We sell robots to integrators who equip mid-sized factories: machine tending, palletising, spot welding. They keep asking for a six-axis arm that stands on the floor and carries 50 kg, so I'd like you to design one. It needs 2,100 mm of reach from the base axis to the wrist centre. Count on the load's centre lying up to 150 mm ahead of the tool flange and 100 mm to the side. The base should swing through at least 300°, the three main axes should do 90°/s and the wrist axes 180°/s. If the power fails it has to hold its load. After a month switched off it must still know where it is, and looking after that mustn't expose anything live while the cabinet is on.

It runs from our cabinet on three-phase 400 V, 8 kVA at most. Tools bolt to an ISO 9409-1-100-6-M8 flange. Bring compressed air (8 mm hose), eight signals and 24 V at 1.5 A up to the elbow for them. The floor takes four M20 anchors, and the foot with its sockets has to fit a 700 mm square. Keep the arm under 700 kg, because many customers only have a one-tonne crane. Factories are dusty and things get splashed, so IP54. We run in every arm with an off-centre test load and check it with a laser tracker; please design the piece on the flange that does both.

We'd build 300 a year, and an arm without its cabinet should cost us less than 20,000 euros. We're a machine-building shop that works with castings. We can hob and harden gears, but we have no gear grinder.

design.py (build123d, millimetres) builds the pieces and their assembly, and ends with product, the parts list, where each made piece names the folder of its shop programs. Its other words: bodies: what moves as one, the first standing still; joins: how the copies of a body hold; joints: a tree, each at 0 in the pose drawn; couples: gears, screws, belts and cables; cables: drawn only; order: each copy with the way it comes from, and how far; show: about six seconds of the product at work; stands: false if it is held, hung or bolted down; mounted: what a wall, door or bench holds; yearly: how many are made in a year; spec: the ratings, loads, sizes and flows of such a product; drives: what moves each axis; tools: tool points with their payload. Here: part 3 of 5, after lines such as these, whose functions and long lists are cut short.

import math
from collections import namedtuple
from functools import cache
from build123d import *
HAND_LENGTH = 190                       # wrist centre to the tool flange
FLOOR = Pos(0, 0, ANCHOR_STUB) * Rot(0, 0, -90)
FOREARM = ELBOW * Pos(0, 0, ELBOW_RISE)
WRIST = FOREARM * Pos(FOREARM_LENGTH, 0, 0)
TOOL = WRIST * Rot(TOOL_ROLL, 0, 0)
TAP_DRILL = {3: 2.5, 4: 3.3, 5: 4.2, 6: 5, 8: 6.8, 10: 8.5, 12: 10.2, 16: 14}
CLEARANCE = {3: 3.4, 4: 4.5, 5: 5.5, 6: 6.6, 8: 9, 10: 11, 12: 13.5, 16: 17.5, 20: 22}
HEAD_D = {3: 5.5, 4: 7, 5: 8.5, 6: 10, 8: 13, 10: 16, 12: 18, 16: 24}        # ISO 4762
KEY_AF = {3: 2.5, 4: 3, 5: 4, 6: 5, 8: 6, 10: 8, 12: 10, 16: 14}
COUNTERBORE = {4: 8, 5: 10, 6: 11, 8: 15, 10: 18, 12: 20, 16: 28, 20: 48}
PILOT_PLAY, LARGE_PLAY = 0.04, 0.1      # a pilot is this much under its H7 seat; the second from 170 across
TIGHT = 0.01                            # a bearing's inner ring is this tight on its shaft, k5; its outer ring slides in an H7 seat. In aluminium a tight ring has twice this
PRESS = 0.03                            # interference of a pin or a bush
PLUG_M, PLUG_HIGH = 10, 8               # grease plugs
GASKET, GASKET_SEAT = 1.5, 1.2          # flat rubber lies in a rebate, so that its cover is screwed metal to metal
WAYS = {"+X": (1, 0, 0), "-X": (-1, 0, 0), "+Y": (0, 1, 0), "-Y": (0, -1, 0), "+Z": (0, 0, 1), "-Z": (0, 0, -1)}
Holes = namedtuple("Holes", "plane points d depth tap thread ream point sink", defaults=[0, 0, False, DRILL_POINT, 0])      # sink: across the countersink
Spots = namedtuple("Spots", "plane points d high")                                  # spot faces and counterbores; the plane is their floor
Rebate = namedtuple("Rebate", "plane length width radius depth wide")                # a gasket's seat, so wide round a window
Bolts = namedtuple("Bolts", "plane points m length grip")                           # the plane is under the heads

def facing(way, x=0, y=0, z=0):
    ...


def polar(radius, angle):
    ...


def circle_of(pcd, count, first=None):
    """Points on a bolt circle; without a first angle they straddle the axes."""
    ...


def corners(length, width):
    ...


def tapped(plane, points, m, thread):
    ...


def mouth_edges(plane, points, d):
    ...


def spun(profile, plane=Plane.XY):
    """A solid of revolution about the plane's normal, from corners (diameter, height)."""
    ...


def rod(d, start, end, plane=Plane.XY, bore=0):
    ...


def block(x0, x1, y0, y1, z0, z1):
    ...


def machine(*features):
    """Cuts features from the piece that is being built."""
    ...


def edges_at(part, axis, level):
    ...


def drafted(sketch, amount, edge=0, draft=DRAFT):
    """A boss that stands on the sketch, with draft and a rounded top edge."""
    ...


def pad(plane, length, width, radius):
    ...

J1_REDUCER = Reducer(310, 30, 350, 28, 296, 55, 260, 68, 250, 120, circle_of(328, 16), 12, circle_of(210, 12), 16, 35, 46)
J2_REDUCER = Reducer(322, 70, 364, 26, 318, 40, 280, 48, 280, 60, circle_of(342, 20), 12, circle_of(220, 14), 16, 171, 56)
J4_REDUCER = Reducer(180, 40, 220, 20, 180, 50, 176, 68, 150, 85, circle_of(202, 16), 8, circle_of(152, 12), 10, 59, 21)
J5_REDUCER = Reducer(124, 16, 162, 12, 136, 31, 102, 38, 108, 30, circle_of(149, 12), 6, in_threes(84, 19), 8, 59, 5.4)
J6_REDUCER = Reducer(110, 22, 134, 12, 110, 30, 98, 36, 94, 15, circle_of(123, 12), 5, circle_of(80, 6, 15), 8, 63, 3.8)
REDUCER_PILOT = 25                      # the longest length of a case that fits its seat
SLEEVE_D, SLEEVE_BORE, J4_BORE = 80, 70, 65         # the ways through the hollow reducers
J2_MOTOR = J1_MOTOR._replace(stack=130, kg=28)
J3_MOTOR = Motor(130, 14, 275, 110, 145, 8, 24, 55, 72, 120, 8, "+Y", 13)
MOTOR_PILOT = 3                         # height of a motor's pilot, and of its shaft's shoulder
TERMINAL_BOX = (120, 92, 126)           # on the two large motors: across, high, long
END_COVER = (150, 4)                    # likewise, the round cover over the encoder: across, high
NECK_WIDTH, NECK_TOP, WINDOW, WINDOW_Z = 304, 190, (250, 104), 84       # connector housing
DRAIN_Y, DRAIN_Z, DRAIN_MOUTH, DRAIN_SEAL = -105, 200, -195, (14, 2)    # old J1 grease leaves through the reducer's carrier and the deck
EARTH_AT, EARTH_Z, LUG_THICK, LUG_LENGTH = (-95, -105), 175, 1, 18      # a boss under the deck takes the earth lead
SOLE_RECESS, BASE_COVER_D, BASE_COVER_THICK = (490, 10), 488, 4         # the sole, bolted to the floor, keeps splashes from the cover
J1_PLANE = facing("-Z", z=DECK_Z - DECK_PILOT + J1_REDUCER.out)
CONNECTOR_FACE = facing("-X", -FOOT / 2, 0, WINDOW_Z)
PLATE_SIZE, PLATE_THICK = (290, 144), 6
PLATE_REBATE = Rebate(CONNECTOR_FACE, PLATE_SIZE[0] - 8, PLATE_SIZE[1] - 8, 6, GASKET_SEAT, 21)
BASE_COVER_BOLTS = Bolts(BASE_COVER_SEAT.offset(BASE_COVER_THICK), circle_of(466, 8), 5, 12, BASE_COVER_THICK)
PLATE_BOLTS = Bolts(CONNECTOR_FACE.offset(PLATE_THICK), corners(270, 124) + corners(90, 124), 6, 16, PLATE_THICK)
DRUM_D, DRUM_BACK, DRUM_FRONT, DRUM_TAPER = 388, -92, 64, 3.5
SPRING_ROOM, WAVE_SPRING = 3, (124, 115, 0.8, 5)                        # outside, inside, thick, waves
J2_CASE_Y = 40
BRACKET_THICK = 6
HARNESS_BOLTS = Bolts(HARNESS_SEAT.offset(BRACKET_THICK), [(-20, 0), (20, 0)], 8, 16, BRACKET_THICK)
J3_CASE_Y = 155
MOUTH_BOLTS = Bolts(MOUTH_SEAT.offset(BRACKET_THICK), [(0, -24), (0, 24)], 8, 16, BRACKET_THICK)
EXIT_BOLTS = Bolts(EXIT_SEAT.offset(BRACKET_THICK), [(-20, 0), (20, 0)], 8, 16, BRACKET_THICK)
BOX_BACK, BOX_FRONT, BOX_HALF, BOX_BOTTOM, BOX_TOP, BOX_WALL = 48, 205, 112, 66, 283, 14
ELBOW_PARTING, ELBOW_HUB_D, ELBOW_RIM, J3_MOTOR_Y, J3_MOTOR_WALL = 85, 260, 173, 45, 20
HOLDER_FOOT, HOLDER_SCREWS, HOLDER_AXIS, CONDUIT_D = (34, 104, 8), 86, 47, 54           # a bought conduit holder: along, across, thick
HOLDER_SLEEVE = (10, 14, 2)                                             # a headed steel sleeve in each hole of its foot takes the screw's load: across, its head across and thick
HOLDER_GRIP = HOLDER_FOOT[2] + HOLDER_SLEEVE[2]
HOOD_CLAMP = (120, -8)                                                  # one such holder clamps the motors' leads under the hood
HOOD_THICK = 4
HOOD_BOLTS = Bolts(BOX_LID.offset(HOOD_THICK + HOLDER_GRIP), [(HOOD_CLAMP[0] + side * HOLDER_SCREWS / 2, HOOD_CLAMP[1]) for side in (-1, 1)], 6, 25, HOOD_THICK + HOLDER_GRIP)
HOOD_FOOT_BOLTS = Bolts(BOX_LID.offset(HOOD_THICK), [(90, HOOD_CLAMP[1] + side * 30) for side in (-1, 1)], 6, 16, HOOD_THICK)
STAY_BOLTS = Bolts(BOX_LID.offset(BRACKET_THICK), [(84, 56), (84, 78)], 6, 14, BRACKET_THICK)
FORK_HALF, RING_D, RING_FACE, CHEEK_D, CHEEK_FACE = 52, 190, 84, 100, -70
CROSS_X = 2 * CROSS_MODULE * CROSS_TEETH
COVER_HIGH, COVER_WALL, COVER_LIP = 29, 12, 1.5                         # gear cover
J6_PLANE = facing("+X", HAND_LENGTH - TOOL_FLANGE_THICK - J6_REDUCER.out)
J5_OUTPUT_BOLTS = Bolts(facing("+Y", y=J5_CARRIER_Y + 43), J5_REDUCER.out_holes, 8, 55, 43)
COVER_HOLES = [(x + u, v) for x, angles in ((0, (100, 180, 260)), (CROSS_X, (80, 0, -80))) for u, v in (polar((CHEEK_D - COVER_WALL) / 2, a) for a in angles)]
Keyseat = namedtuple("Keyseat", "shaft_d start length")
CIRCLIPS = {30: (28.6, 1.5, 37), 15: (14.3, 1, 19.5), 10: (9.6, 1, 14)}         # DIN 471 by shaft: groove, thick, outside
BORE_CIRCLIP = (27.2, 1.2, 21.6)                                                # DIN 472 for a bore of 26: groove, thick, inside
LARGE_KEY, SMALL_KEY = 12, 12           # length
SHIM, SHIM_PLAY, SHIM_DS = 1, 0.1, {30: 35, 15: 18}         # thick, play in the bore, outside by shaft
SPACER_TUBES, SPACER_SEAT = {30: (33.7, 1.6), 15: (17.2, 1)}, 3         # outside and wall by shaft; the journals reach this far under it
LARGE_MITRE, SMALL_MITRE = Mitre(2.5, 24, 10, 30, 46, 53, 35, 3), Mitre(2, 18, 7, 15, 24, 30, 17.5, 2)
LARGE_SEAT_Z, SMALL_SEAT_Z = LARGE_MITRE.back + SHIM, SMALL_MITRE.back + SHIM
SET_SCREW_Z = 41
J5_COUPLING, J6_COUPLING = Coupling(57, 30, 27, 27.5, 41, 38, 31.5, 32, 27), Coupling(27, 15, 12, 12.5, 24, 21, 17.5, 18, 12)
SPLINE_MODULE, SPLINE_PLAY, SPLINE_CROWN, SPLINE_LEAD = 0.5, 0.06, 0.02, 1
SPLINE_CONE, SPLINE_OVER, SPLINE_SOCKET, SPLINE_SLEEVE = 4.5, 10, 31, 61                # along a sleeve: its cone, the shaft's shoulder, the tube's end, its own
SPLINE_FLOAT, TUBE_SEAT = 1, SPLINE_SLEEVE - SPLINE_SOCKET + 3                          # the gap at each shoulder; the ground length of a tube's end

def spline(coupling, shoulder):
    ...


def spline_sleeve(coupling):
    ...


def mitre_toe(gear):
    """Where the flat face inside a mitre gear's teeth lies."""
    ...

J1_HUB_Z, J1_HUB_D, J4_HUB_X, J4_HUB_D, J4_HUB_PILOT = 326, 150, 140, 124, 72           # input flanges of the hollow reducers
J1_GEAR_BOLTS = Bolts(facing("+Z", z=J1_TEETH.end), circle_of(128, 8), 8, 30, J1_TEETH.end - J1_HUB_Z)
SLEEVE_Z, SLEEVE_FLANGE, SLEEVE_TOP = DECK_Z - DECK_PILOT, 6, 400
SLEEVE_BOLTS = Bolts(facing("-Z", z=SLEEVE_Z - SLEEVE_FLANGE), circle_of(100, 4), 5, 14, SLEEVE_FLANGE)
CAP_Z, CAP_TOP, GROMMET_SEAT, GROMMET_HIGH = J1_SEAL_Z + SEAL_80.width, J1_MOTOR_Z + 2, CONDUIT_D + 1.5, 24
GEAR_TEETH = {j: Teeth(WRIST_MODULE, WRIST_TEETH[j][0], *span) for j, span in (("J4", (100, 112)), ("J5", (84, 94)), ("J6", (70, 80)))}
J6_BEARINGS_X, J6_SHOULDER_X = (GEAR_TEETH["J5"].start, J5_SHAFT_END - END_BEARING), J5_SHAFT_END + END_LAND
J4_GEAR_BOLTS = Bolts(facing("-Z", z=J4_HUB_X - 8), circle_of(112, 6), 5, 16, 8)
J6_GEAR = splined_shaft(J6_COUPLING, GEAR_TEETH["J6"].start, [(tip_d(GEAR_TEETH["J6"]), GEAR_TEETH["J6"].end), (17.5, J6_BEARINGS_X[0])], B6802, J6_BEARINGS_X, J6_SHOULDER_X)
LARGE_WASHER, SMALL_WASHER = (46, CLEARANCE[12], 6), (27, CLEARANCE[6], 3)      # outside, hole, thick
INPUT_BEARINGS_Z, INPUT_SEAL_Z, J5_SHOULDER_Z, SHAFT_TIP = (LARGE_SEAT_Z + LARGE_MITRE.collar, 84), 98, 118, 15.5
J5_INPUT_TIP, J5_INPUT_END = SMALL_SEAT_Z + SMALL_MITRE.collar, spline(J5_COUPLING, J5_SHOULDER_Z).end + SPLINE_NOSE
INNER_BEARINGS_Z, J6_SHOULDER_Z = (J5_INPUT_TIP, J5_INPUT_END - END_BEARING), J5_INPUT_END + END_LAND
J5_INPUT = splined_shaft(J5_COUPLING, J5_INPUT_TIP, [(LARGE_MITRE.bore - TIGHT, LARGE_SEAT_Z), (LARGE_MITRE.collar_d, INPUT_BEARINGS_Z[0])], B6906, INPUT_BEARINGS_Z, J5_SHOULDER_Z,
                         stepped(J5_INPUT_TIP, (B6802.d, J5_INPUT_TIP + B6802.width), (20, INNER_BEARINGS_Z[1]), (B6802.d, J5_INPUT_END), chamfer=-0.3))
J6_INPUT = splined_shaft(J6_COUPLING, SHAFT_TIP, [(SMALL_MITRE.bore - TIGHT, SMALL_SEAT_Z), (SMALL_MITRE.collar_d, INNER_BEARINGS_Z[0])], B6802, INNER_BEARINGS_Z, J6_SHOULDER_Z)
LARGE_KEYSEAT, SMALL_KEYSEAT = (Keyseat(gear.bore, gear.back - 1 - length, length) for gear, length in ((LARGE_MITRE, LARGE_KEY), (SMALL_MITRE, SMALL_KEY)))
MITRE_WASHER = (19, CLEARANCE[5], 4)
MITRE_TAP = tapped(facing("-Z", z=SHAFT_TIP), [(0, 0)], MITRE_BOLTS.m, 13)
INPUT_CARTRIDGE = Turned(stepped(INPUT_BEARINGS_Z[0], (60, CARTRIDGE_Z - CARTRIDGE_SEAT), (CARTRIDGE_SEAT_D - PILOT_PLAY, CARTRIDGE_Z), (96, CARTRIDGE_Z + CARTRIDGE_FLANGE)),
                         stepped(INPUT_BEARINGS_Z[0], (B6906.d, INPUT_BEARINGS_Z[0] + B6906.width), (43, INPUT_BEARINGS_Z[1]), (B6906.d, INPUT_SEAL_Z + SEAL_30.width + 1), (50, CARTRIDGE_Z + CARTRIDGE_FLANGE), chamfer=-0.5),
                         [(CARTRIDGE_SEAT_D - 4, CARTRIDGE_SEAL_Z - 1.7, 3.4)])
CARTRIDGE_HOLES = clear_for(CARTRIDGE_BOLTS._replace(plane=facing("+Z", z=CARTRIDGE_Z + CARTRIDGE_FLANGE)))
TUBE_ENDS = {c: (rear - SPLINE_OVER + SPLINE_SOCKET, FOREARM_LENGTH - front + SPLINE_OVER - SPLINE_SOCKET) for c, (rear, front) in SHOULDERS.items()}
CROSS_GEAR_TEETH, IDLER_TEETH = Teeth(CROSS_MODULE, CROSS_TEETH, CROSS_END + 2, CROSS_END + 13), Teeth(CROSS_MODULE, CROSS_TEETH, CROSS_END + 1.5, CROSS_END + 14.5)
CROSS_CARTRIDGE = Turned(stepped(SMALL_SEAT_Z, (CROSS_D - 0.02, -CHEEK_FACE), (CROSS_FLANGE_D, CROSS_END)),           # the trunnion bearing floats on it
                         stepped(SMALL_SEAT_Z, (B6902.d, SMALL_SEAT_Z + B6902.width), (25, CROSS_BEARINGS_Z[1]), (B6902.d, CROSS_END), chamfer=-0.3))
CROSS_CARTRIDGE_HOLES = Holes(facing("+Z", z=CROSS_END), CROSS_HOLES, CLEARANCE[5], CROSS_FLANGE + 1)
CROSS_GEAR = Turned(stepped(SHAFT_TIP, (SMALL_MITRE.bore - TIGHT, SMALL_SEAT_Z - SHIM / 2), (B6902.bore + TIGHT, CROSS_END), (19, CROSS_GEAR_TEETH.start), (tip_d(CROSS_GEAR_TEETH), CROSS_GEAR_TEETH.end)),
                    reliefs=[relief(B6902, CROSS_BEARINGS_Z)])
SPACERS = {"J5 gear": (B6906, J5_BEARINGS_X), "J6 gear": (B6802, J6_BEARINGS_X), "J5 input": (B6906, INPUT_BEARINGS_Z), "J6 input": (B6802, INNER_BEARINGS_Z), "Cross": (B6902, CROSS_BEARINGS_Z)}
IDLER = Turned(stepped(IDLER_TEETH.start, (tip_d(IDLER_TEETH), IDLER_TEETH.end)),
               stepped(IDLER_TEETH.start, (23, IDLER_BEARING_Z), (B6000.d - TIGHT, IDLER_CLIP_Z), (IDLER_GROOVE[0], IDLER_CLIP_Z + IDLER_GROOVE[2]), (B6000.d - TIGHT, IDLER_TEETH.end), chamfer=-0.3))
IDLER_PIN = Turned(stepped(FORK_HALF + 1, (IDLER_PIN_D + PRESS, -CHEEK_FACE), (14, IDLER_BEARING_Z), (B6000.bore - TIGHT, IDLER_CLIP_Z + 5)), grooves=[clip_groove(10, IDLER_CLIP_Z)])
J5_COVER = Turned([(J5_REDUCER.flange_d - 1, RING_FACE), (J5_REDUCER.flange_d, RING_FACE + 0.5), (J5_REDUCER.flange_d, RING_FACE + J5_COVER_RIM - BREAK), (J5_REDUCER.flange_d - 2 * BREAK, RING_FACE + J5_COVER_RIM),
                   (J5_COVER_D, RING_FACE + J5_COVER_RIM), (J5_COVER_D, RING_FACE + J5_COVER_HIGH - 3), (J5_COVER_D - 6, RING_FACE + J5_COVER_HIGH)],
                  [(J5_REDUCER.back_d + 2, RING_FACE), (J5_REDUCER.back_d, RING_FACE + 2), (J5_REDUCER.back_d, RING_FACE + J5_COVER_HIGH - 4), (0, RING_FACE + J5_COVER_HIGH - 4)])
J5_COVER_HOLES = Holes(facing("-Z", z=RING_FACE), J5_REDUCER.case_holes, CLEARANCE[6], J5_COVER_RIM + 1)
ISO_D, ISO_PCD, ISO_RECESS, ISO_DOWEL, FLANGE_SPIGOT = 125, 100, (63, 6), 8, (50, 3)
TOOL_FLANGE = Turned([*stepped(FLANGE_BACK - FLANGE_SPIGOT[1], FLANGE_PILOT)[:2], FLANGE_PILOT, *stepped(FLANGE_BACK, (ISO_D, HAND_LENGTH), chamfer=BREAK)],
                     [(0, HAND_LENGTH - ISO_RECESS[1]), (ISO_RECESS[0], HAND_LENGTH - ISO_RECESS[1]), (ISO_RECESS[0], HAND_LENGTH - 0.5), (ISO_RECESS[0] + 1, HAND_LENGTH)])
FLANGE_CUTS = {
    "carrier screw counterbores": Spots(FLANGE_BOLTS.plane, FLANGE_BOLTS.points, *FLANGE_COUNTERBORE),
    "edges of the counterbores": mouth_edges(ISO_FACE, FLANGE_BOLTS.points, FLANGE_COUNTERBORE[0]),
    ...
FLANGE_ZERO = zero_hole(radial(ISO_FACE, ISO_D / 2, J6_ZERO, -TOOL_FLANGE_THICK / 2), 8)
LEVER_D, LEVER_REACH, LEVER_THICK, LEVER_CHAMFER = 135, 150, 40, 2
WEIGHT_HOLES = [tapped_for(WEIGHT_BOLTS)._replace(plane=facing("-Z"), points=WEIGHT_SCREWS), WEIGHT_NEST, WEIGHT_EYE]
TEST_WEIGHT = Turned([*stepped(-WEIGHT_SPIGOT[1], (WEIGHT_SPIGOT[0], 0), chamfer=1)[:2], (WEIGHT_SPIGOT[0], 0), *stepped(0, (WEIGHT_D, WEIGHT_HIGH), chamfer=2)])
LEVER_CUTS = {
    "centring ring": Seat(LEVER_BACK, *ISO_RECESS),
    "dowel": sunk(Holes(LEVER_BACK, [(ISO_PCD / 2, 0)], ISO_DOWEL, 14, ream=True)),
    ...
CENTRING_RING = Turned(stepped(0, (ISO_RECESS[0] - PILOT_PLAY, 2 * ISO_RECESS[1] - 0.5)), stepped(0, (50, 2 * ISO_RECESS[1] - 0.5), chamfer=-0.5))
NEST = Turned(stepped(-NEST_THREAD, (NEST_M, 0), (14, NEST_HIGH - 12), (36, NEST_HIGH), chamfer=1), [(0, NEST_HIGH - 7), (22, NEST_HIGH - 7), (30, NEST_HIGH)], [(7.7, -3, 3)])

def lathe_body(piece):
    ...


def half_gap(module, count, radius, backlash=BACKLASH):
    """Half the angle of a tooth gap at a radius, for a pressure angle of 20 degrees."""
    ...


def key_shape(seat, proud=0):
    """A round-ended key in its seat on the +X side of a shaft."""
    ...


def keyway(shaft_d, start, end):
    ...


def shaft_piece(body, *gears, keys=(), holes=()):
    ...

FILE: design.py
def make_j6_gear_shaft():
    return shaft_piece(J6_GEAR, GEAR_TEETH["J6"], spline(J6_COUPLING, J6_SHOULDER_X))


def make_j5_input_shaft():
    return shaft_piece(J5_INPUT, spline(J5_COUPLING, J5_SHOULDER_Z), keys=[LARGE_KEYSEAT])


def make_j6_input_shaft():
    return shaft_piece(J6_INPUT, spline(J6_COUPLING, J6_SHOULDER_Z), keys=[SMALL_KEYSEAT], holes=[MITRE_TAP])


def make_input_cartridge():
    return shaft_piece(INPUT_CARTRIDGE, holes=[CARTRIDGE_HOLES])


def make_cross_cartridge():
    return shaft_piece(CROSS_CARTRIDGE, holes=[CROSS_CARTRIDGE_HOLES])


def make_cross_gear_shaft():
    return shaft_piece(CROSS_GEAR, CROSS_GEAR_TEETH, keys=[SMALL_KEYSEAT], holes=[MITRE_TAP])


def make_idler_gear():
    return shaft_piece(IDLER, IDLER_TEETH)


def make_idler_pin():
    return shaft_piece(IDLER_PIN)


def make_j5_cover():
    return shaft_piece(J5_COVER, holes=[J5_COVER_HOLES])


def make_tool_flange():
    return shaft_piece(TOOL_FLANGE, holes=[*FLANGE_CUTS.values(), FLANGE_ZERO])


def make_centring_ring():
    return shaft_piece(CENTRING_RING)


def make_reflector_nest():
    return shaft_piece(NEST)


def make_test_weight():
    return shaft_piece(TEST_WEIGHT, holes=WEIGHT_HOLES)


def spacer(pair):
    bearing, (first, second) = SPACERS[pair]
    d, wall = SPACER_TUBES[bearing.bore]
    with BuildPart() as tube:
        with BuildSketch(Plane.XY.offset(first + bearing.width)):
            Circle(d / 2)
            Circle(d / 2 - wall, mode=Mode.SUBTRACT)
        extrude(amount=second - first - bearing.width)
    return tube.part


def make_j5_gear_spacer():
    return spacer("J5 gear")


def make_j6_gear_spacer():
    return spacer("J6 gear")


def make_j5_input_spacer():
    return spacer("J5 input")


def make_j6_input_spacer():
    return spacer("J6 input")


def make_cross_spacer():
    return spacer("Cross")


def drive_tube(coupling):
    (start, end), seat, bore = TUBE_ENDS[coupling], coupling.socket_d + PRESS, coupling.tube_bore
    with BuildPart() as tube:
        add([rod(seat, start, end, bore=bore), rod(coupling.tube_d, start + TUBE_SEAT, end - TUBE_SEAT, bore=bore)])
    return tube.part


def make_outer_drive_tube():
    return drive_tube(J5_COUPLING)


def make_inner_drive_tube():
    return drive_tube(J6_COUPLING)


def spline_flank(coupling, count):
    """Points (radius, angle) up one side of the groove that takes the spline's tooth on +X."""
    m, z = SPLINE_MODULE, coupling.count
    radii = [m * (z / 2 - 0.81 + 2.01 * k / (count - 1)) for k in range(count)]
    return [(r, 180 / z - half_gap(m, z, r, 0)) for r in radii]


def broached_sleeve(coupling):
    flanks = [[polar(r, side * angle) for r, angle in spline_flank(coupling, 3)] for side in (-1, 1)]
    with BuildPart(mode=Mode.PRIVATE) as groove:
        with BuildSketch():
            with BuildLine():
                for flank in flanks:
                    ThreePointArc(*flank)
                for k in (0, -1):
                    Line(flanks[0][k], flanks[1][k])
            make_face()
        extrude(amount=SPLINE_SLEEVE, dir=(0, 0, 1))
    with BuildPart() as sleeve:
        add(lathe_body(spline_sleeve(coupling)))
        with PolarLocations(0, coupling.count):
            add(groove.part, mode=Mode.SUBTRACT)
    return sleeve.part


def make_outer_spline_sleeve():
    return broached_sleeve(J5_COUPLING)


def make_inner_spline_sleeve():
    return broached_sleeve(J6_COUPLING)


def make_load_lever():
    with BuildPart() as lever:
        with BuildSketch(Plane.XY.offset(HAND_LENGTH)):
            with Locations((LEVER_REACH / 2, 0)):
                SlotCenterToCenter(LEVER_REACH, LEVER_D)
        extrude(amount=LEVER_THICK)
        chamfer(lever.edges().filter_by(Plane.XY), LEVER_CHAMFER)
        machine(*LEVER_CUTS.values())
    return lever.part


COVER_FLOOR, COVER_CHAMFER = 4, 1
COVER_TOP = facing("+Z", z=COVER_HIGH)
COVER_CUTS = {"counterbores": Spots(COVER_TOP.offset(-5.5), COVER_HOLES, COUNTERBORE[4], 5.5), "edges of the counterbores": mouth_edges(COVER_TOP, COVER_HOLES, COUNTERBORE[4]),
              "screw holes": Holes(COVER_TOP.offset(-5.5), COVER_HOLES, CLEARANCE[4], COVER_HIGH - 4)}


def make_gear_cover():
    with BuildPart() as cover:
        with BuildSketch():
            with Locations((CROSS_X / 2, 0)):
                SlotCenterToCenter(CROSS_X, CHEEK_D)
        extrude(amount=COVER_HIGH)
        chamfer(edges_at(cover, 2, COVER_HIGH), COVER_CHAMFER)
        with BuildSketch():
            with Locations((CROSS_X / 2, 0)):
                SlotCenterToCenter(CROSS_X, CHEEK_D - 2 * COVER_WALL)
        extrude(amount=COVER_HIGH - COVER_FLOOR, mode=Mode.SUBTRACT)
        with BuildSketch():
            with Locations((CROSS_X / 2, 0)):
                SlotCenterToCenter(CROSS_X, CHEEK_D - 2 * COVER_LIP)
        extrude(amount=GASKET_SEAT, mode=Mode.SUBTRACT)
        machine(*COVER_CUTS.values())
    return cover.part


# ================================================================ sheet pieces
CONNECTORS_U, CONNECTOR_HOLE, CONNECTOR_SCREWS = (-102, -32), (35, 86), (32, 103)       # size 16B heavy-duty housings, 58 over their levers
# The encoders' cells lie outside the connector plate under a cover of their own, so that they are changed with the controller on and nothing live is opened
BATTERY_U, BATTERY_ROOM, BATTERY_WALL, BATTERY_FLANGE, BATTERY_SCREWS = 78, (78, 98, 32), 3, (106, 110, 3.5), (94, 80)
BOARD_AT, BOARD_SIZE, BOARD_THICK, BOARD_HOLES, STANDOFF = (BATTERY_U, -6), (74, 82), 1.6, corners(64, 72), (4.2, 12)
BOARD_OUTLET, BOARD_CELL_HOLES = (-18, 34), [(0, 9), (0, -21)]                          # two rivets hold the cell holder in these holes, and are left out
LEAD_AT, LEAD_HOLE, LEAD_D = (BATTERY_U + 6, 42), 6, 3                                  # the backup lead passes the plate in a grommet
UNION_AT, UNION_M = (12, 0), 12
BASE_CLAMP = (-120, -67)                                                                # a holder on the base cover clamps the cables, in reach of the connector window
# From there they lie in a slack loop round the base, and rise into the sleeve: place and heading of the bundle's middle
BASE_LOOP = [((30, -105, 57), (1, 0, 0)), ((130, 0, 57), (0, 1, 0)), ((40, 95, 60), (-1, 0, 0.1)), ((-35, 35, 110), (0, -1, 1)), ((0, 0, SLEEVE_Z - SLEEVE_FLANGE), (0, 0, 1))]
# The earth bar bridges over the inside of the plate, between the connectors: its ways and their pitch; its section, the height of its holes, its feet
EARTH_BAR_U, EARTH_WAYS, EARTH_PITCH, EARTH_BAR, EARTH_BAR_HIGH, EARTH_BAR_FOOT = sum(CONNECTORS_U) / 2, 8, 8, 10, 32, 3
EARTH_BAR_BOLTS = Bolts(facing("-Z", z=-EARTH_BAR_FOOT), [(EARTH_BAR_U, side * 42) for side in (-1, 1)], 4, 8, EARTH_BAR_FOOT)
EARTH_WAY_V = [(k - (EARTH_WAYS - 1) / 2) * EARTH_PITCH for k in range(EARTH_WAYS)]
# The power connector's pins by their rating in A: diameter and places
POWER_PINS = {40: (4, [(u, v) for v in (7.5, 22) for u in (-10, 0, 10)]), 10: (1.6, [(u, v + dv) for v in (7.5, 22) for u, dv in corners(10, 8)]),
              16: (2.5, [(u, v) for v in (-5, -11.5, -18, -24.5) for u in (-11, -5.5, 0, 5.5, 11)])}
CONNECTOR_BOLTS = Bolts(CONNECTOR_FACE.offset(PLATE_THICK + 5), [(u + du, v) for u in CONNECTORS_U for du, v in corners(*CONNECTOR_SCREWS)], 4, 10, 5)
BOARD_POINTS = [(BOARD_AT[0] + u, BOARD_AT[1] + v) for u, v in BOARD_HOLES]
BOARD_BOLTS = Bolts(CONNECTOR_FACE.offset(STANDOFF[1] + BOARD_THICK), BOARD_POINTS, 3, 6, BOARD_THICK)
BATTERY_BOLTS = Bolts(CONNECTOR_FACE.offset(PLATE_THICK + BATTERY_FLANGE[2]), [(BATTERY_U + u, v) for u, v in corners(*BATTERY_SCREWS)], 4, 8, BATTERY_FLANGE[2])
BATTERY_REBATE = Rebate(facing("-Z"), BATTERY_ROOM[0] + 8, BATTERY_ROOM[1] + 8, 6, GASKET_SEAT, 4)
EXIT_OUTLINE, EXIT_HOLDER = [(-36, -22), (140, -27), (190, -27), (190, 77), (140, 77), (-36, 22)], (170, 25)

# A folded bracket starts along +x on z = 0. legs: the flat lengths; turns: up or down between them; holes: (leg, along, across, diameter, tapped).
Folded = namedtuple("Folded", "thick width legs turns holes")
CORNER, BEND_RADIUS = 6, {4: 4, 6: 8}   # the inner radius of a bend, by thickness


def holder_holes(leg, along, across=0, turn=0):
    return [(leg, along + u, across + v, 6, True) for u, v in circle_of(HOLDER_SCREWS, 2, 90 + turn)]


HARNESS_EDGE, HARNESS_MIDDLE, HARNESS_HOLDER, HARNESS_LEAN, HARNESS_SHELF, HARNESS_UNIONS = 34, -55, 28, -10, 24, (-45, -10)
HARNESS_BRACKET = Folded(BRACKET_THICK, 180, (94, 40), (-90,), [(0, HARNESS_EDGE, u - HARNESS_MIDDLE, CLEARANCE[8], False) for u, _ in HARNESS_BOLTS.points]
                         + [(1, HARNESS_SHELF, v, CLEARANCE[UNION_M], False) for v in HARNESS_UNIONS])

# A wing on its rear edge aims the conduit outward and a little up, so that the loop hangs clear of the stop post and the base
HARNESS_WING = Folded(BRACKET_THICK, HOLDER_FOOT[1], (16, 50), (-30,), holder_holes(1, HARNESS_HOLDER, turn=HARNESS_LEAN))
HARNESS_WING_AT = Pos(40, 10 - HARNESS_BRACKET.width / 2) * Rot(0, 0, -90)
MOUTH_EDGE, MOUTH_HOLDER = 16, 18
MOUTH_BRACKET = Folded(BRACKET_THICK, HOLDER_FOOT[1], (38, 43, 36), (90, -90), [(0, MOUTH_EDGE, v, CLEARANCE[8], False) for _, v in MOUTH_BOLTS.points] + holder_holes(2, MOUTH_HOLDER))
STAY_AT, STAY_HOLDER = (104, 88), 94
STAY = Folded(BRACKET_THICK, HOLDER_FOOT[1], (48, 26, 114), (90, -90), [(0, STAY_AT[0] - x, STAY_AT[1] - y, CLEARANCE[6], False) for x, y in STAY_BOLTS.points] + holder_holes(2, STAY_HOLDER))
HOOD_AT, HOOD_UNIONS = (66, HOOD_CLAMP[1]), [(56, 28), (86, 28)]        # the tool's signals and air come out in the hood's front
HOOD = Folded(HOOD_THICK, 84, (118, 104, 78), (90, 90), [(0, x - HOOD_AT[0], y - HOOD_AT[1], CLEARANCE[6], False) for x, y in HOOD_BOLTS.points + HOOD_FOOT_BOLTS.points]
              + [(1, *place, CLEARANCE[UNION_M], False) for place in HOOD_UNIONS] + [(2, HOOD_AT[0] + 118 - HOOD_BOLTS.points[1][0], 0, 12, False)])      # the last passes a key


def bend_centre(thick, turn):
    return thick + BEND_RADIUS[thick] if turn > 0 else -BEND_RADIUS[thick]


def leg_frames(bracket):
    """Where each leg starts, on its underside."""
    frames = [Location()]
    for length, turn in zip(bracket.legs, bracket.turns):
        centre = bend_centre(bracket.thick, turn)
        frames.append(frames[-1] * Pos(length, 0, centre) * Rot(0, -turn, 0) * Pos(0, 0, -centre))
    return frames


def folded(bracket):
    t, half, frames = bracket.thick, bracket.width / 2, leg_frames(bracket)
    with BuildPart() as piece:
        for k, (frame, length) in enumerate(zip(frames, bracket.legs)):
            with BuildSketch(Plane(frame)) as leg:
                Rectangle(length, bracket.width, align=(Align.MIN, Align.CENTER))
                if k in (0, len(frames) - 1):
                    fillet(leg.vertices().group_by(Axis.X)[-1 if k else 0], CORNER)
                for _, along, across, d, _ in (hole for hole in bracket.holes if hole[0] == k):
                    with Locations((along, across)):
                        Circle(d / 2, mode=Mode.SUBTRACT)
            extrude(amount=t)
        for frame, length, turn in zip(frames, bracket.legs, bracket.turns):
            with BuildSketch(Plane(frame * Pos(length, 0, t / 2) * Plane.YZ.location)):
                Rectangle(2 * half, t)
            revolve(axis=Axis((length, 0, bend_centre(t, turn)), (0, -turn, 0)).located(frame), revolution_arc=abs(turn))
    return piece.part


def make_harness_bracket():
    plate, wing = folded(HARNESS_BRACKET), folded(HARNESS_WING)
    with BuildPart() as bracket:
        add(plate)
        with Locations(HARNESS_WING_AT):
            add(wing)
    return bracket.part


def make_mouth_bracket():
    return folded(MOUTH_BRACKET)


def make_conduit_stay():
    return folded(STAY)


def make_cable_hood():
    return folded(HOOD)


EXIT_TAPS = [(EXIT_HOLDER[0], EXIT_HOLDER[1] + side * HOLDER_SCREWS / 2) for side in (-1, 1)]


def make_exit_bracket():
    with BuildPart() as bracket:
        with BuildSketch() as plan:
            Polygon(*EXIT_OUTLINE, align=None)
            fillet(plan.vertices(), CORNER)
            for points, d in ((EXIT_BOLTS.points, CLEARANCE[8]), (EXIT_TAPS, 6)):
                with Locations(*points):
                    Circle(d / 2, mode=Mode.SUBTRACT)
        extrude(amount=BRACKET_THICK)
    return bracket.part


GASKET_PLAY = 0.5
PLATE_TAPS = CONNECTOR_BOLTS.points + BATTERY_BOLTS.points + EARTH_BAR_BOLTS.points
PLATE_HOLES = ((PLATE_BOLTS.points, CLEARANCE[6]), ([UNION_AT], CLEARANCE[UNION_M]), ([LEAD_AT], LEAD_HOLE))
BASE_CLAMP_TAPS = [(BASE_CLAMP[0], BASE_CLAMP[1] + side * HOLDER_SCREWS / 2) for side in (-1, 1)]


def make_connector_plate():
    with BuildPart() as plate:
        with BuildSketch():
            RectangleRounded(*PLATE_SIZE, CORNER)
            with Locations(*[(u, 0) for u in CONNECTORS_U]):
                RectangleRounded(*CONNECTOR_HOLE, 3, mode=Mode.SUBTRACT)
            for points, d in (*PLATE_HOLES, (BOARD_POINTS, STANDOFF[0]), (PLATE_TAPS, CONNECTOR_BOLTS.m)):
                with Locations(*points):
                    Circle(d / 2, mode=Mode.SUBTRACT)
        extrude(amount=PLATE_THICK)
    return plate.part


def make_plate_gasket():
    with BuildPart() as gasket:
        with BuildSketch():
            RectangleRounded(PLATE_REBATE.length - GASKET_PLAY, PLATE_REBATE.width - GASKET_PLAY, PLATE_REBATE.radius)
            RectangleRounded(*WINDOW, 14, mode=Mode.SUBTRACT)
            with Locations(*PLATE_BOLTS.points):
                Circle(CLEARANCE[6] / 2, mode=Mode.SUBTRACT)
        extrude(amount=GASKET)
    return gasket.part


def make_base_cover():
    with BuildPart() as cover:
        with BuildSketch():
            Circle(BASE_COVER_D / 2)
            for points, d in ((BASE_COVER_BOLTS.points, CLEARANCE[5]), (BASE_CLAMP_TAPS, 6)):
                with Locations(*points):
                    Circle(d / 2, mode=Mode.SUBTRACT)
        extrude(amount=BASE_COVER_THICK)
    return cover.part


def make_cover_gasket():
    with BuildPart() as gasket:
        with BuildSketch():
            with Locations((CROSS_X / 2, 0)):
                SlotCenterToCenter(CROSS_X, CHEEK_D - 2 * COVER_LIP - GASKET_PLAY)
                SlotCenterToCenter(CROSS_X, CHEEK_D - 2 * COVER_WALL, mode=Mode.SUBTRACT)
            with Locations(*COVER_HOLES):
                Circle(CLEARANCE[4] / 2, mode=Mode.SUBTRACT)
        extrude(amount=GASKET)
    return gasket.part


def washer(d, hole, thick):
    with BuildPart() as disc:
        with BuildSketch():
            Circle(d / 2)
            Circle(hole / 2, mode=Mode.SUBTRACT)
        extrude(amount=thick)
    return disc.part


def make_large_end_washer():
    return washer(*LARGE_WASHER)


def make_small_end_washer():
    return washer(*SMALL_WASHER)


def make_mitre_end_washer():
    return washer(*MITRE_WASHER)


def make_battery_cover():
    wide, long, high = BATTERY_ROOM
    with BuildPart() as cover:
        add(drafted(pad(Plane.XY, *BATTERY_FLANGE[:2], CORNER), BATTERY_FLANGE[2]))
        add(drafted(pad(Plane.XY, wide + 2 * BATTERY_WALL, long + 2 * BATTERY_WALL, 3 + BATTERY_WALL), high + BATTERY_WALL, 1.5 + BATTERY_WALL))
        fillet(edges_at(cover, 2, BATTERY_FLANGE[2]).filter_by(lambda e: abs((e @ 0.5).X) < wide / 2 + 4 and abs((e @ 0.5).Y) < long / 2 + 4), 1)
        add(drafted(pad(Plane.XY, wide, long, 3), high, 1.5), mode=Mode.SUBTRACT)
        machine(BATTERY_REBATE, Holes(facing("+Z", z=BATTERY_FLANGE[2]), corners(*BATTERY_SCREWS), CLEARANCE[4], BATTERY_FLANGE[2] + 1))
    return cover.part


def make_battery_gasket():
    with BuildPart() as gasket:
        with BuildSketch():
            RectangleRounded(BATTERY_REBATE.length - GASKET_PLAY, BATTERY_REBATE.width - GASKET_PLAY, BATTERY_REBATE.radius)
            RectangleRounded(*BATTERY_ROOM[:2], 3, mode=Mode.SUBTRACT)
        extrude(amount=GASKET)
    return gasket.part


def make_battery_board():
    with BuildPart() as board:
        with BuildSketch():
            Rectangle(*BOARD_SIZE)
            with Locations(*BOARD_HOLES):
                Circle(1.6, mode=Mode.SUBTRACT)
            with Locations(*BOARD_CELL_HOLES):
                Circle(2, mode=Mode.SUBTRACT)
        extrude(amount=BOARD_THICK)
    return board.part


# ================================================================ bought pieces
RUN = 0.1                               # running play inside a bought unit, on the diameter
SEAL_PRESS = 0.08                       # a lip seal is this much over its seat
END_PLATE = 2.5
CORD, FACE_CORD = 2.5, 2                # O-rings on reducer pilots and in motor flanges
UNION_STUD, UNION_SEAL = 10, (13, 1.5)  # an O-ring lies under the hexagon
PLUG_DS, PLUG_PITCH, PLUG_THREAD, PLUG_LENGTH = (23, 17), 1, 10, 46     # M23 for power and M17 for the encoder, so that neither fits the other's socket
J5_FACE_RING = (95, 1.5)                # in the face of the J5 carrier, round its screws


def cap_screw(m, length):
    with BuildPart() as screw:
        add(spun([(0, -length), (m * 0.85, -length), (m, 0.075 * m - length), (m, 0), (HEAD_D[m], 0), (HEAD_D[m], 0.9 * m), (HEAD_D[m] - 0.18 * m, m), (0, m)]))
        with BuildSketch(Plane.XY.offset(m)):
            RegularPolygon(KEY_AF[m] / 2, 6, major_radius=False)
        extrude(amount=-0.55 * m, mode=Mode.SUBTRACT)
    return screw.part


def hex_headed(m, length, across, high, top=()):
    """A bolt, plug or union: a thread down from z = 0, a hexagon, and what stands on that (diameter, z)."""
    with BuildPart() as piece:
        with BuildSketch():
            RegularPolygon(across / 2, 6, major_radius=False)
        extrude(amount=high)
        add(spun([(0, -length), (m - 1.2, -length), (m, 0.6 - length), (m, 1), *([(top[0], 1), top, (0, top[1])] if top else [(0, 1)])]))
    return piece.part


def air_union():
    with BuildPart() as union:
        add(hex_headed(UNION_M, UNION_STUD, 19, 8, (13, 28)))
        add(rod(UNION_SEAL[0] + 4, 0, 0.8 * UNION_SEAL[1], bore=UNION_M), mode=Mode.SUBTRACT)
    return union.part


def lock_nut(m, across, high):
    with BuildPart() as nut:
        with BuildSketch():
            RegularPolygon(across / 2, 6, major_radius=False)
            Circle(m / 2, mode=Mode.SUBTRACT)
        extrude(amount=high)
    return nut.part


def set_screw(m, length):
    with BuildPart() as screw:
        add(spun([(0, -length), (m - 1.2, -length), (m, 0.6 - length), (m, 0), (0, 0)]))
        with BuildSketch():
            RegularPolygon(m / 4, 6, major_radius=False)
        extrude(amount=-0.6 * m, mode=Mode.SUBTRACT)
    return screw.part


def dowel(d, length):
    return spun([(0, 0), (0.8 * d, 0), (d, d / 10), (d, length - d / 10), (0.8 * d, length), (0, length)])


def o_ring(bore, cord):
    return Solid.make_torus((bore + cord) / 2, cord / 2)


def circlip(shaft_d):
    groove, thick, outside = CIRCLIPS[shaft_d]
    return rod(outside, 0, thick, bore=groove) - block(-outside, 0, -1, 1, 0, thick)


def bore_circlip():
    groove, thick, inside = BORE_CIRCLIP
    return rod(groove, 0, thick, bore=inside) - block(-groove, 0, -3, 3, 0, thick)


def shim_pack(shaft_d):
    return washer(SHIM_DS[shaft_d], shaft_d + SHIM_PLAY, SHIM)


def wave_spring():
    """As fitted; its crests lie 0.1 into what they press."""
    outside, inside, thick, waves = WAVE_SPRING
    middle, angles = (SPRING_ROOM - thick) / 2, [k * 45 / waves for k in range(8 * waves)]
    rims = [Edge.make_spline([Vector(*polar(d / 2, a), z + middle + polar(middle + 0.1, waves * a)[0]) for a in angles], periodic=True, parameters=[*angles, 360])
            for d, z in ((inside, 0), (outside, 0), (outside, thick), (inside, thick))]
    return Solid(Shell([Face.make_surface_from_curves(rim, after) for rim, after in zip(rims, rims[1:] + rims[:1])]))


def bearing_rings(bearing):
    """The inner ring with its raceway, and the outer ring with its seals and with the balls as one bead that runs in it."""
    race, w = bearing.bore + 0.32 * (bearing.d - bearing.bore), bearing.width
    land, floor = bearing.bore + 0.7 * (bearing.d - bearing.bore), bearing.bore + 0.2 * (bearing.d - bearing.bore)
    raceway = [(race, 0.3 * w), (floor, 0.3 * w), (floor, 0.7 * w), (race, 0.7 * w)]
    balls = [(d + RUN, z + math.copysign(RUN / 2, w / 2 - z)) for d, z in raceway[::-1]]
    inner = spun([(bearing.bore + 0.6, 0), (race, 0), *raceway, (race, w), (bearing.bore + 0.6, w), (bearing.bore, w - 0.3), (bearing.bore, 0.3)])
    outer = spun([(land, 0), (bearing.d - 0.6, 0), (bearing.d, 0.3), (bearing.d, w - 0.3), (bearing.d - 0.6, w), (land, w), (land, w - 0.4), (race + RUN, w - 0.4), *balls, (race + RUN, 0.4), (land, 0.4)])
    return inner, outer


def lip_seal(seal):
    """Its open side, at z = 0, looks toward the grease."""
    bore, d, w = seal.bore, seal.d + SEAL_PRESS, seal.width
    h = (d - bore) / 2
    return spun([(bore - 0.6, 0.3 * w), (bore + 0.5 * h, 0), (bore + 0.6 * h, 0.75 * w), (d - 0.4 * h, 0.75 * w), (d - 0.4 * h, 0), (d, 0), (d, w), (bore + 0.3 * h, w)])


# The cables in the sleeve: diameter, and where each stands in the grommets
SLEEVE_CABLES = {**{name: (d, polar(19.5, angle)) for name, d, angle in (("J1 encoder", 8, 203), ("J1 power", 13, 242), ("J2 power", 13, 288), ("J2 encoder", 8, 326), ("air", 8, 358), ("tool", 8, 29),
                                                                        ("J6 power", 9, 62), ("J5 power", 9, 96), ("J4 power", 9, 130), ("J3 power", 11, 167))},
                 **{f"J{k + 3} encoder": (7, place) for k, place in enumerate(circle_of(12.4, 4))}}
LEAD_PITCH = 12
HOOD_LEADS = {name: (SLEEVE_CABLES[name][0], (column * LEAD_PITCH, row * LEAD_PITCH)) for name, column, row in (
    ("J3 power", 1, 1), ("J3 encoder", 1, 0), ("J4 power", 0, 1), ("J4 encoder", 0, 0), ("J5 power", 1, -1), ("J5 encoder", 0, -1), ("J6 power", -1, -1), ("J6 encoder", -1, 0))}


def grommet(cables):
    """Its flange stands on z = 0."""
    with BuildPart() as plug:
        add([rod(GROMMET_SEAT + 0.5, -GROMMET_HIGH, 0), rod(GROMMET_SEAT + 10, 0, 4)])
        add([rod(d, -GROMMET_HIGH, 4, facing("+Z", *place)) for d, place in cables.values()], mode=Mode.SUBTRACT)
    return plug.part


def lead_grommet():
    return spun([(LEAD_D, -1.5), (9, -1.5), (9, 0), (LEAD_HOLE + 0.2, 0), (LEAD_HOLE + 0.2, PLATE_THICK), (9, PLATE_THICK), (9, PLATE_THICK + 1.5), (LEAD_D, PLATE_THICK + 1.5)])


def buffer(b):
    return spun([(0, -b.stud), (b.m, -b.stud), (b.m, 0), (b.d, 0), (b.d, b.high - 2), (b.d - 4, b.high), (0, b.high)])


def mitre_gear(gear):
    """A straight bevel gear of 45 degrees; a tooth stands on +X."""
    m, r = gear.module, gear.module * gear.count / 2
    cone, slant = r * math.sqrt(2), math.sqrt(0.5)
    toe = 1 - gear.width / cone
    on_heel = lambda h, f=1: (2 * (r + h * slant) * f, (r - h * slant) * f)
    with BuildPart() as mitre:
        add(spun([(gear.bore, mitre_toe(gear)), on_heel(-1.5 * m, toe), on_heel(m, toe), on_heel(m), on_heel(-1.8 * m), (gear.hub_d, on_heel(-1.8 * m)[1]), (gear.hub_d, gear.back), (gear.bore, gear.back)]))
        flank = []
        for h in (-1.25 * m, -0.6 * m, 0, 0.6 * m, 1.3 * m):
            along, across = polar(cone + h, half_gap(m, gear.count / slant, cone + h))
            flank.append(Vector(r + (along - cone) * slant, across, r - (along - cone) * slant))
        sections = []
        for f in (toe - 0.1, 1.1):
            sides = [[Vector(p.X, side * p.Y, p.Z) * f for p in flank] for side in (-1, 1)]
            sections.append(Wire([*map(Edge.make_spline, sides), Edge.make_line(sides[0][0], sides[1][0]), Edge.make_line(sides[0][-1], sides[1][-1])]))
        with PolarLocations(0, gear.count, 180 / gear.count):
            add(Solid.make_loft(sections, ruled=True), mode=Mode.SUBTRACT)
        add(keyway(gear.bore, 0, gear.back), mode=Mode.SUBTRACT)
        if gear is LARGE_MITRE:
            add(rod(5, 0, gear.hub_d, facing("-X", z=SET_SCREW_Z)), mode=Mode.SUBTRACT)
    return mitre.part


def under(seat_d):
    return seat_d - (PILOT_PLAY if seat_d < 170 else LARGE_PLAY)


def seal_z(reducer):
    return -min(reducer.back, REDUCER_PILOT) / 2


def reducer_case(r):
    """The pin ring with the outer races of the main bearings, and its end plate."""
    pilot, seal, back = min(r.back, REDUCER_PILOT), seal_z(r), under(r.back_d)
    tail = [(r.back_d - 10, -r.back), (r.back_d - 10, -pilot)] * (pilot < r.back)
    way_in = {J5_REDUCER.flange_d: 0, J6_REDUCER.flange_d: SMALL_MITRE.hub_d + 4}.get(r.flange_d, r.input_d + 1)
    with BuildPart() as case:
        add(spun([(r.core_d + RUN, END_PLATE - r.back), (way_in, END_PLATE - r.back), (way_in, -r.back), *tail, (back - 1, -pilot), (back, 0.5 - pilot), (back, seal - 1.7), (r.back_d - 4, seal - 1.7), (r.back_d - 4, seal + 1.7), (back, seal + 1.7), (back, 0),
                  (r.flange_d, 0), (r.flange_d, r.flange), (r.nose_d - PILOT_PLAY, r.flange), (r.nose_d - PILOT_PLAY, r.nose - 1), (r.nose_d - 2, r.nose), (r.core_d + RUN, r.nose),
                  (r.core_d + RUN, r.flange - 2 + RUN / 2), (r.core_d + 12, r.flange - 2 + RUN / 2), (r.core_d + 12, 2 - RUN / 2), (r.core_d + RUN, 2 - RUN / 2)]))
        machine(Holes(facing("+Z", z=r.flange), r.case_holes, CLEARANCE[r.case_m], r.flange + 1))
        if r is J5_REDUCER:
            machine(Holes(facing("-Z", z=-r.back), r.out_holes, 14, END_PLATE + 1))
    return case.part


def carrier_taps(r):
    face = facing("+Z", z=r.out)
    sleeve = [tapped(face, SLEEVE_BOLTS.points, SLEEVE_BOLTS.m, 10)] * (r is J1_REDUCER)
    return sleeve + [tapped(face, r.out_holes, r.out_m, 2 * r.out_m + 2)] * (r is not J5_REDUCER)


def input_span(r):
    """Where the input runs in the carrier, and where its collar lies."""
    return -r.back + 4, r.nose - 6, 4, 10


def reducer_carrier(r):
    """The carrier with its crankshafts and cycloid discs, drawn as one"""
    _, end, low, high = input_span(r)
    way_out = {J1_REDUCER.flange_d: SLEEVE_D, J4_REDUCER.flange_d: J4_BORE}.get(r.flange_d, 0)
    with BuildPart() as carrier:
        add(spun([(0, END_PLATE + 0.5 - r.back), (r.core_d, END_PLATE + 0.5 - r.back), (r.core_d, 2), (r.core_d + 11, 2), (r.core_d + 11, r.flange - 2), (r.core_d, r.flange - 2), (r.core_d, r.nose), (min(r.out_d, r.core_d) - 2, r.nose),
                  (min(r.out_d, r.core_d) - 2, r.nose + 1), (under(r.out_d), r.nose + 1), (under(r.out_d), r.out - 0.5), (r.out_d - 1, r.out), (0, r.out)]))
        add([rod(r.input_d + RUN, -r.back, end + 1), rod(r.input_d + 9, low - RUN / 2, high + RUN / 2)], mode=Mode.SUBTRACT)
        if way_out:
            add(rod(way_out, 0, r.out), mode=Mode.SUBTRACT)
        if r is J5_REDUCER:
            seat = facing("-Z", z=r.out - J5_OUTPUT_BOLTS.grip)
            add([rod(LARGE_MITRE.hub_d + 6, end, r.out), rod(J5_FACE_RING[0] + 2.7 * J5_FACE_RING[1], r.out - 0.75 * J5_FACE_RING[1], r.out, bore=J5_FACE_RING[0])], mode=Mode.SUBTRACT)
            machine(Spots(seat, r.out_holes, 14, r.back), Holes(seat, r.out_holes, CLEARANCE[r.out_m], J5_OUTPUT_BOLTS.grip + 1))
        if r is J1_REDUCER:
            machine(Holes(facing("+Z", z=r.out), [(0, -DRAIN_Y)], TAP_DRILL[PLUG_M], r.out + r.back))
        if r is J6_REDUCER:
            add(rod(FLANGE_SPIGOT[0], r.out - FLANGE_SPIGOT[1] - 1, r.out), mode=Mode.SUBTRACT)
        machine(*carrier_taps(r))
    return carrier.part


J1_HUB_FACE, J4_HUB_FACE = facing("-Z", z=J1_PLANE.origin.Z - J1_HUB_Z), facing("-Z", z=J4_HUB_X - BOX_FRONT)
J6_APEX = CROSS_X - J6_PLANE.origin.X
INPUT_TAPS = {J1_REDUCER.flange_d: [Holes(J1_HUB_FACE, J1_GEAR_BOLTS.points, TAP_DRILL[8], 16, 8, 16)], J4_REDUCER.flange_d: [Holes(J4_HUB_FACE, J4_GEAR_BOLTS.points, TAP_DRILL[5], 10, 5, 10)],
              J6_REDUCER.flange_d: [MITRE_TAP._replace(plane=facing("-Z", z=J6_APEX + SHAFT_TIP))]}


def reducer_input(r):
    """The sun gear's shaft, with the flange, socket or stub by which it is driven."""
    start, end, low, high = input_span(r)
    with BuildPart() as shaft:
        add([rod(r.input_d, start, end), rod(r.input_d + 8, low, high)])
        if r is J1_REDUCER:
            face = J1_HUB_FACE.origin.Z
            add([rod(r.input_d, face, start), rod(J1_HUB_D - PILOT_PLAY, face, face + 16)])
            add(rod(SLEEVE_D + 6, face, end), mode=Mode.SUBTRACT)
        elif r is J4_REDUCER:
            face = J4_HUB_FACE.origin.Z
            add([rod(r.input_d, face, start), rod(J4_HUB_D, face, face + 10)])
            add([rod(J4_BORE, face, end), rod(J4_HUB_PILOT, face, face + 4)], mode=Mode.SUBTRACT)
        elif r is J5_REDUCER:
            add([rod(LARGE_MITRE.collar_d, end + 1, RING_FACE - LARGE_SEAT_Z), rod(LARGE_MITRE.bore - TIGHT, end, RING_FACE - J5_INPUT_TIP)])
            add(key_shape(LARGE_KEYSEAT._replace(start=RING_FACE - LARGE_KEYSEAT.start - LARGE_KEY), 1), mode=Mode.SUBTRACT)
        elif r is J6_REDUCER:
            add([rod(SMALL_MITRE.bore - TIGHT, J6_APEX + SHAFT_TIP, start), rod(SMALL_MITRE.collar_d, J6_APEX + SMALL_SEAT_Z, END_PLATE - r.back)])
            add(key_shape(SMALL_KEYSEAT._replace(start=J6_APEX + SMALL_KEYSEAT.start), 1), mode=Mode.SUBTRACT)
        else:
            motor, face = (J2_MOTOR, DRUM_BACK - J2_CASE_Y) if r is J2_REDUCER else (J3_MOTOR, J3_MOTOR_Y - J3_CASE_Y)
            mouth, floor = face + 12, face + motor.shaft + 3
            add(rod(r.input_d, mouth, start))
            add([spun([(0, mouth), (motor.shaft_d + 2, mouth), (motor.shaft_d + 0.02, mouth + 1), (motor.shaft_d + 0.02, floor), (0, floor)]), keyway(motor.shaft_d, mouth, floor)], mode=Mode.SUBTRACT)
        machine(*INPUT_TAPS.get(r.flange_d, []))
    return shaft.part


def motor_rooms(motor):
    """Where the rotor's stack, the brake and the encoder lie along a motor: (diameter, start, end)."""
    stack, encoder = -motor.flange - 10, 4 - motor.length
    brake = stack - motor.stack - 0.12 * motor.frame
    return (motor.rotor_d, stack - motor.stack, stack), (0.75 * motor.frame, brake - 0.26 * motor.frame, brake), (0.55 * motor.frame, encoder, encoder + 0.2 * motor.frame)


def sockets(motor):
    """The power socket and the encoder socket, each with its normal toward the plug."""
    if motor.outlet == "+Z":
        return [facing("+Z", x, (motor.frame + TERMINAL_BOX[1]) / 2, TERMINAL_BOX[2] + 6 - motor.length) for x in (30, -30)]
    x, y = (0, motor.frame / 2 + 6) if motor.outlet == "+Y" else (-14, motor.frame / 2 + 18)
    return [facing(motor.outlet, x, y, z - motor.length) for z in (62, 24)]


def face_ring_bore(motor):
    return round(motor.pilot) + 1


def motor_case(motor):
    """Flange, frame and wound stator."""
    f, cap, groove = motor.frame, 0.3 * motor.frame, face_ring_bore(motor)
    stack, brake, encoder = motor_rooms(motor)
    with BuildPart() as case:
        with BuildSketch():
            Rectangle(f, f)
            Circle(motor.pcd / 2 + 1.2 * motor.m, mode=Mode.INTERSECT)
            with Locations(*circle_of(motor.pcd, 4)):
                Circle(CLEARANCE[motor.m] / 2, mode=Mode.SUBTRACT)
        extrude(amount=-motor.flange)
        with BuildSketch(Plane.XY.offset(-motor.flange)) as frame:
            Rectangle(f - 2, f - 2)
            Rectangle(*[motor.pcd - HEAD_D[motor.m] - 2] * 2, rotation=45, mode=Mode.INTERSECT)
            fillet(frame.vertices(), f / 16)
        extrude(amount=motor.flange + cap - motor.length)
        add(spun([(0, -motor.length), (f - 14, -motor.length), (f - 3, 5 - motor.length), (f - 3, cap - motor.length), (0, cap - motor.length)]))
        add(spun([(0, 0), (motor.pilot - PILOT_PLAY, 0), (motor.pilot - PILOT_PLAY, MOTOR_PILOT - 0.5), (motor.pilot - 1, MOTOR_PILOT), (motor.pilot - 12, MOTOR_PILOT), (motor.pilot - 12, 1), (0, 1)]))
        if motor.outlet == "+Z":
            box = block(-TERMINAL_BOX[0] / 2, TERMINAL_BOX[0] / 2, f / 4, f / 2 + TERMINAL_BOX[1], 6 - motor.length, TERMINAL_BOX[2] + 6 - motor.length)
            add([box.fillet(6, box.edges()), spun([(0, 0), (END_COVER[0], 0), (END_COVER[0] - 3, END_COVER[1]), (0, END_COVER[1])], facing("-Z", z=-motor.length))])
        for socket, d in zip(sockets(motor), PLUG_DS):
            add(rod(d, 0, PLUG_THREAD, socket))
            if motor.outlet != "+Z":
                add(block(-14, 14, f / 3, f / 2 + (6 if motor.outlet == "+Y" else 33), socket.origin.Z - 14, socket.origin.Z + 14))
        add([rod(groove + 2.7 * FACE_CORD, -0.75 * FACE_CORD, 0, bore=groove), rod(motor.shaft_d + 6 + RUN, encoder[1], 1), rod(stack[0] + 1, stack[1] - RUN, stack[2] + RUN), rod(*brake), rod(*encoder)], mode=Mode.SUBTRACT)
    return case.part


def rotor_tap(motor):
    return tapped(facing("+Z", z=motor.shaft), [(0, 0)], motor.end_m, 3 * motor.end_m)


def motor_rotor(motor):
    """Shaft, magnets and key."""
    stack, _, encoder = motor_rooms(motor)
    with BuildPart() as rotor:
        add([rod(*stack), rod(motor.shaft_d + 6, encoder[1] + 4, MOTOR_PILOT)])
        add(spun([(0, 0), (motor.shaft_d, 0), (motor.shaft_d, motor.shaft - 0.5), (motor.shaft_d - 1, motor.shaft), (0, motor.shaft)]))
        add(key_shape(Keyseat(motor.shaft_d, 0.25 * motor.shaft, 0.7 * motor.shaft)))
        machine(rotor_tap(motor))
    return rotor.part


def motor_set(motor):
    """Case, rotor, brake and encoder."""
    _, brake, encoder = motor_rooms(motor)
    return motor_case(motor), motor_rotor(motor), rod(*brake, bore=motor.shaft_d + 6.4), rod(*encoder, bore=motor.shaft_d + 6.4)


def motor_plug(d):
    return spun([(d, 0), (d + 5, 0), (d + 5, 14), (d + 2, 16), (d + 2, 34), (d - 3, 37), (d - 3, PLUG_LENGTH), (0, PLUG_LENGTH), (0, PLUG_THREAD), (d, PLUG_THREAD)])


def conduit_holder():
    along, across, thick = HOLDER_FOOT
    with BuildPart() as holder:
        with BuildSketch(Plane.YZ):
            with Locations((0, HOLDER_AXIS)):
                Circle(CONDUIT_D / 2 + 10)
                with Locations((0, CONDUIT_D / 2 + 10)):
                    RectangleRounded(22, 22, 4)
            Rectangle(across, thick, align=(Align.CENTER, Align.MIN))
            Rectangle(46, 24, align=(Align.CENTER, Align.MIN))
            with Locations((0, HOLDER_AXIS)):
                Circle(GROMMET_SEAT / 2, mode=Mode.SUBTRACT)
        extrude(amount=along / 2, both=True)
        machine(Holes(facing("+Z", z=thick), [(0, side * HOLDER_SCREWS / 2) for side in (-1, 1)], HOLDER_SLEEVE[0] - SEAL_PRESS, thick + 1))
    return holder.part


def holder_sleeve():
    """The screw's head bears on z = 0."""
    d, head_d, head = HOLDER_SLEEVE
    return spun([(CLEARANCE[6], -HOLDER_GRIP), (d - 0.4, -HOLDER_GRIP), (d, 1 - HOLDER_GRIP), (d, -head), (head_d, -head), (head_d, 0), (CLEARANCE[6], 0)])


def earth_lug():
    with BuildPart() as lug:
        with BuildSketch():
            Circle(5)
            Rectangle(LUG_LENGTH, 5, align=(Align.MAX, Align.CENTER))
            Circle(2.65, mode=Mode.SUBTRACT)
        extrude(amount=LUG_THICK)
        add(rod(5.6, -LUG_LENGTH, 9 - LUG_LENGTH, facing("+X", z=3)))
    return lug.part


def earth_bar():
    """It stands on z = 0. Each way is a cross hole with a clamp screw of its own."""
    span, top = EARTH_WAYS * EARTH_PITCH, EARTH_BAR_HIGH + EARTH_BAR / 2
    feet = [(0, v) for _, v in EARTH_BAR_BOLTS.points]
    with BuildPart() as bar:
        with BuildSketch(Plane.YZ):
            Rectangle(2 * feet[1][1] + EARTH_BAR, EARTH_BAR_FOOT, align=(Align.CENTER, Align.MIN))
            Rectangle(span + 2 * EARTH_BAR_FOOT, top, align=(Align.CENTER, Align.MIN))
            Rectangle(span, top - EARTH_BAR, align=(Align.CENTER, Align.MIN), mode=Mode.SUBTRACT)
            with Locations(*[(v, EARTH_BAR_HIGH) for v in EARTH_WAY_V]):
                Circle(2.25, mode=Mode.SUBTRACT)
        extrude(amount=EARTH_BAR / 2, both=True)
        add([rod(6, top, top + 3, facing("+Z", 0, v)) for v in EARTH_WAY_V])
        machine(Holes(facing("+Z", z=EARTH_BAR_FOOT), feet, CLEARANCE[4], EARTH_BAR_FOOT + 1))
    return bar.part


def connector_gasket():
    with BuildPart() as gasket:
        with BuildSketch():
            RectangleRounded(43, 95, 3)
            RectangleRounded(*CONNECTOR_HOLE, 3, mode=Mode.SUBTRACT)
        extrude(amount=GASKET)
    return gasket.part


def base_connector(*pins):
    with BuildPart() as housing:
        with BuildSketch():
            RectangleRounded(43, 113, 5)
            with Locations(*corners(*CONNECTOR_SCREWS)):
                Circle(CLEARANCE[4] / 2, mode=Mode.SUBTRACT)
        extrude(amount=5)
        add(block(-22, 22, -48, 48, 0, GASKET_SEAT), mode=Mode.SUBTRACT)
        extrude(pad(Plane.XY.offset(5), 43, 93, 6), 24)
        extrude(pad(Plane.XY.offset(12), 36, 87, 4), 17, mode=Mode.SUBTRACT)
        extrude(pad(Plane.XY.offset(-20), CONNECTOR_HOLE[0] - 1, CONNECTOR_HOLE[1] - 1, 3), 44)
        for d, spots in pins:
            add([rod(d, 24, 29, facing("+Z", *spot)) for spot in spots])
        for side in (-1, 1):        # the two locking levers, standing upright
            with Locations(Rot(0, 0, 90 - 90 * side)):
                add([block(-29, 29, 41, 47, 34, 44), *(block(u, u + 8, 22, 47, 14, 44) for u in (-29, 21))])
    return housing.part


# ================================================================ where the pieces stand
def frame_of(plane, spin=0):
    return plane.location * Rot(0, 0, spin)


def motor_frame(seat, side):
    """A motor on its seat, with its sockets toward that side."""
    return Plane(seat.origin, Vector(WAYS[side]).cross(-seat.z_dir), -seat.z_dir).location


def meshing(direction, gear, pinion, turned=0):
    """The angle of a pinion that stands in that direction from its gear, which is itself turned."""
    return direction + 180 + 180 / pinion - (turned - direction) * gear / pinion


def untwisted(stations):
    """A frame at each station of a bundle, in which its cables keep the places that they have at the last."""
    planes = [Plane.XY]
    for place, heading in stations[::-1]:
        last, along = planes[-1], Vector(heading).normalized()
        planes.append(Plane(place, last.x_dir - (last.z_dir + along) * (last.x_dir.dot(along) / (1 + last.z_dir.dot(along))), along))
    return [FLOOR * plane.location for plane in planes[:0:-1]]


ALONG = FOREARM * frame_of(facing("+X"))
FORWARD, BACKWARD = WRIST * frame_of(facing("+X")), WRIST * frame_of(facing("-X"))
FLANGE = TOOL * frame_of(facing("+X"))
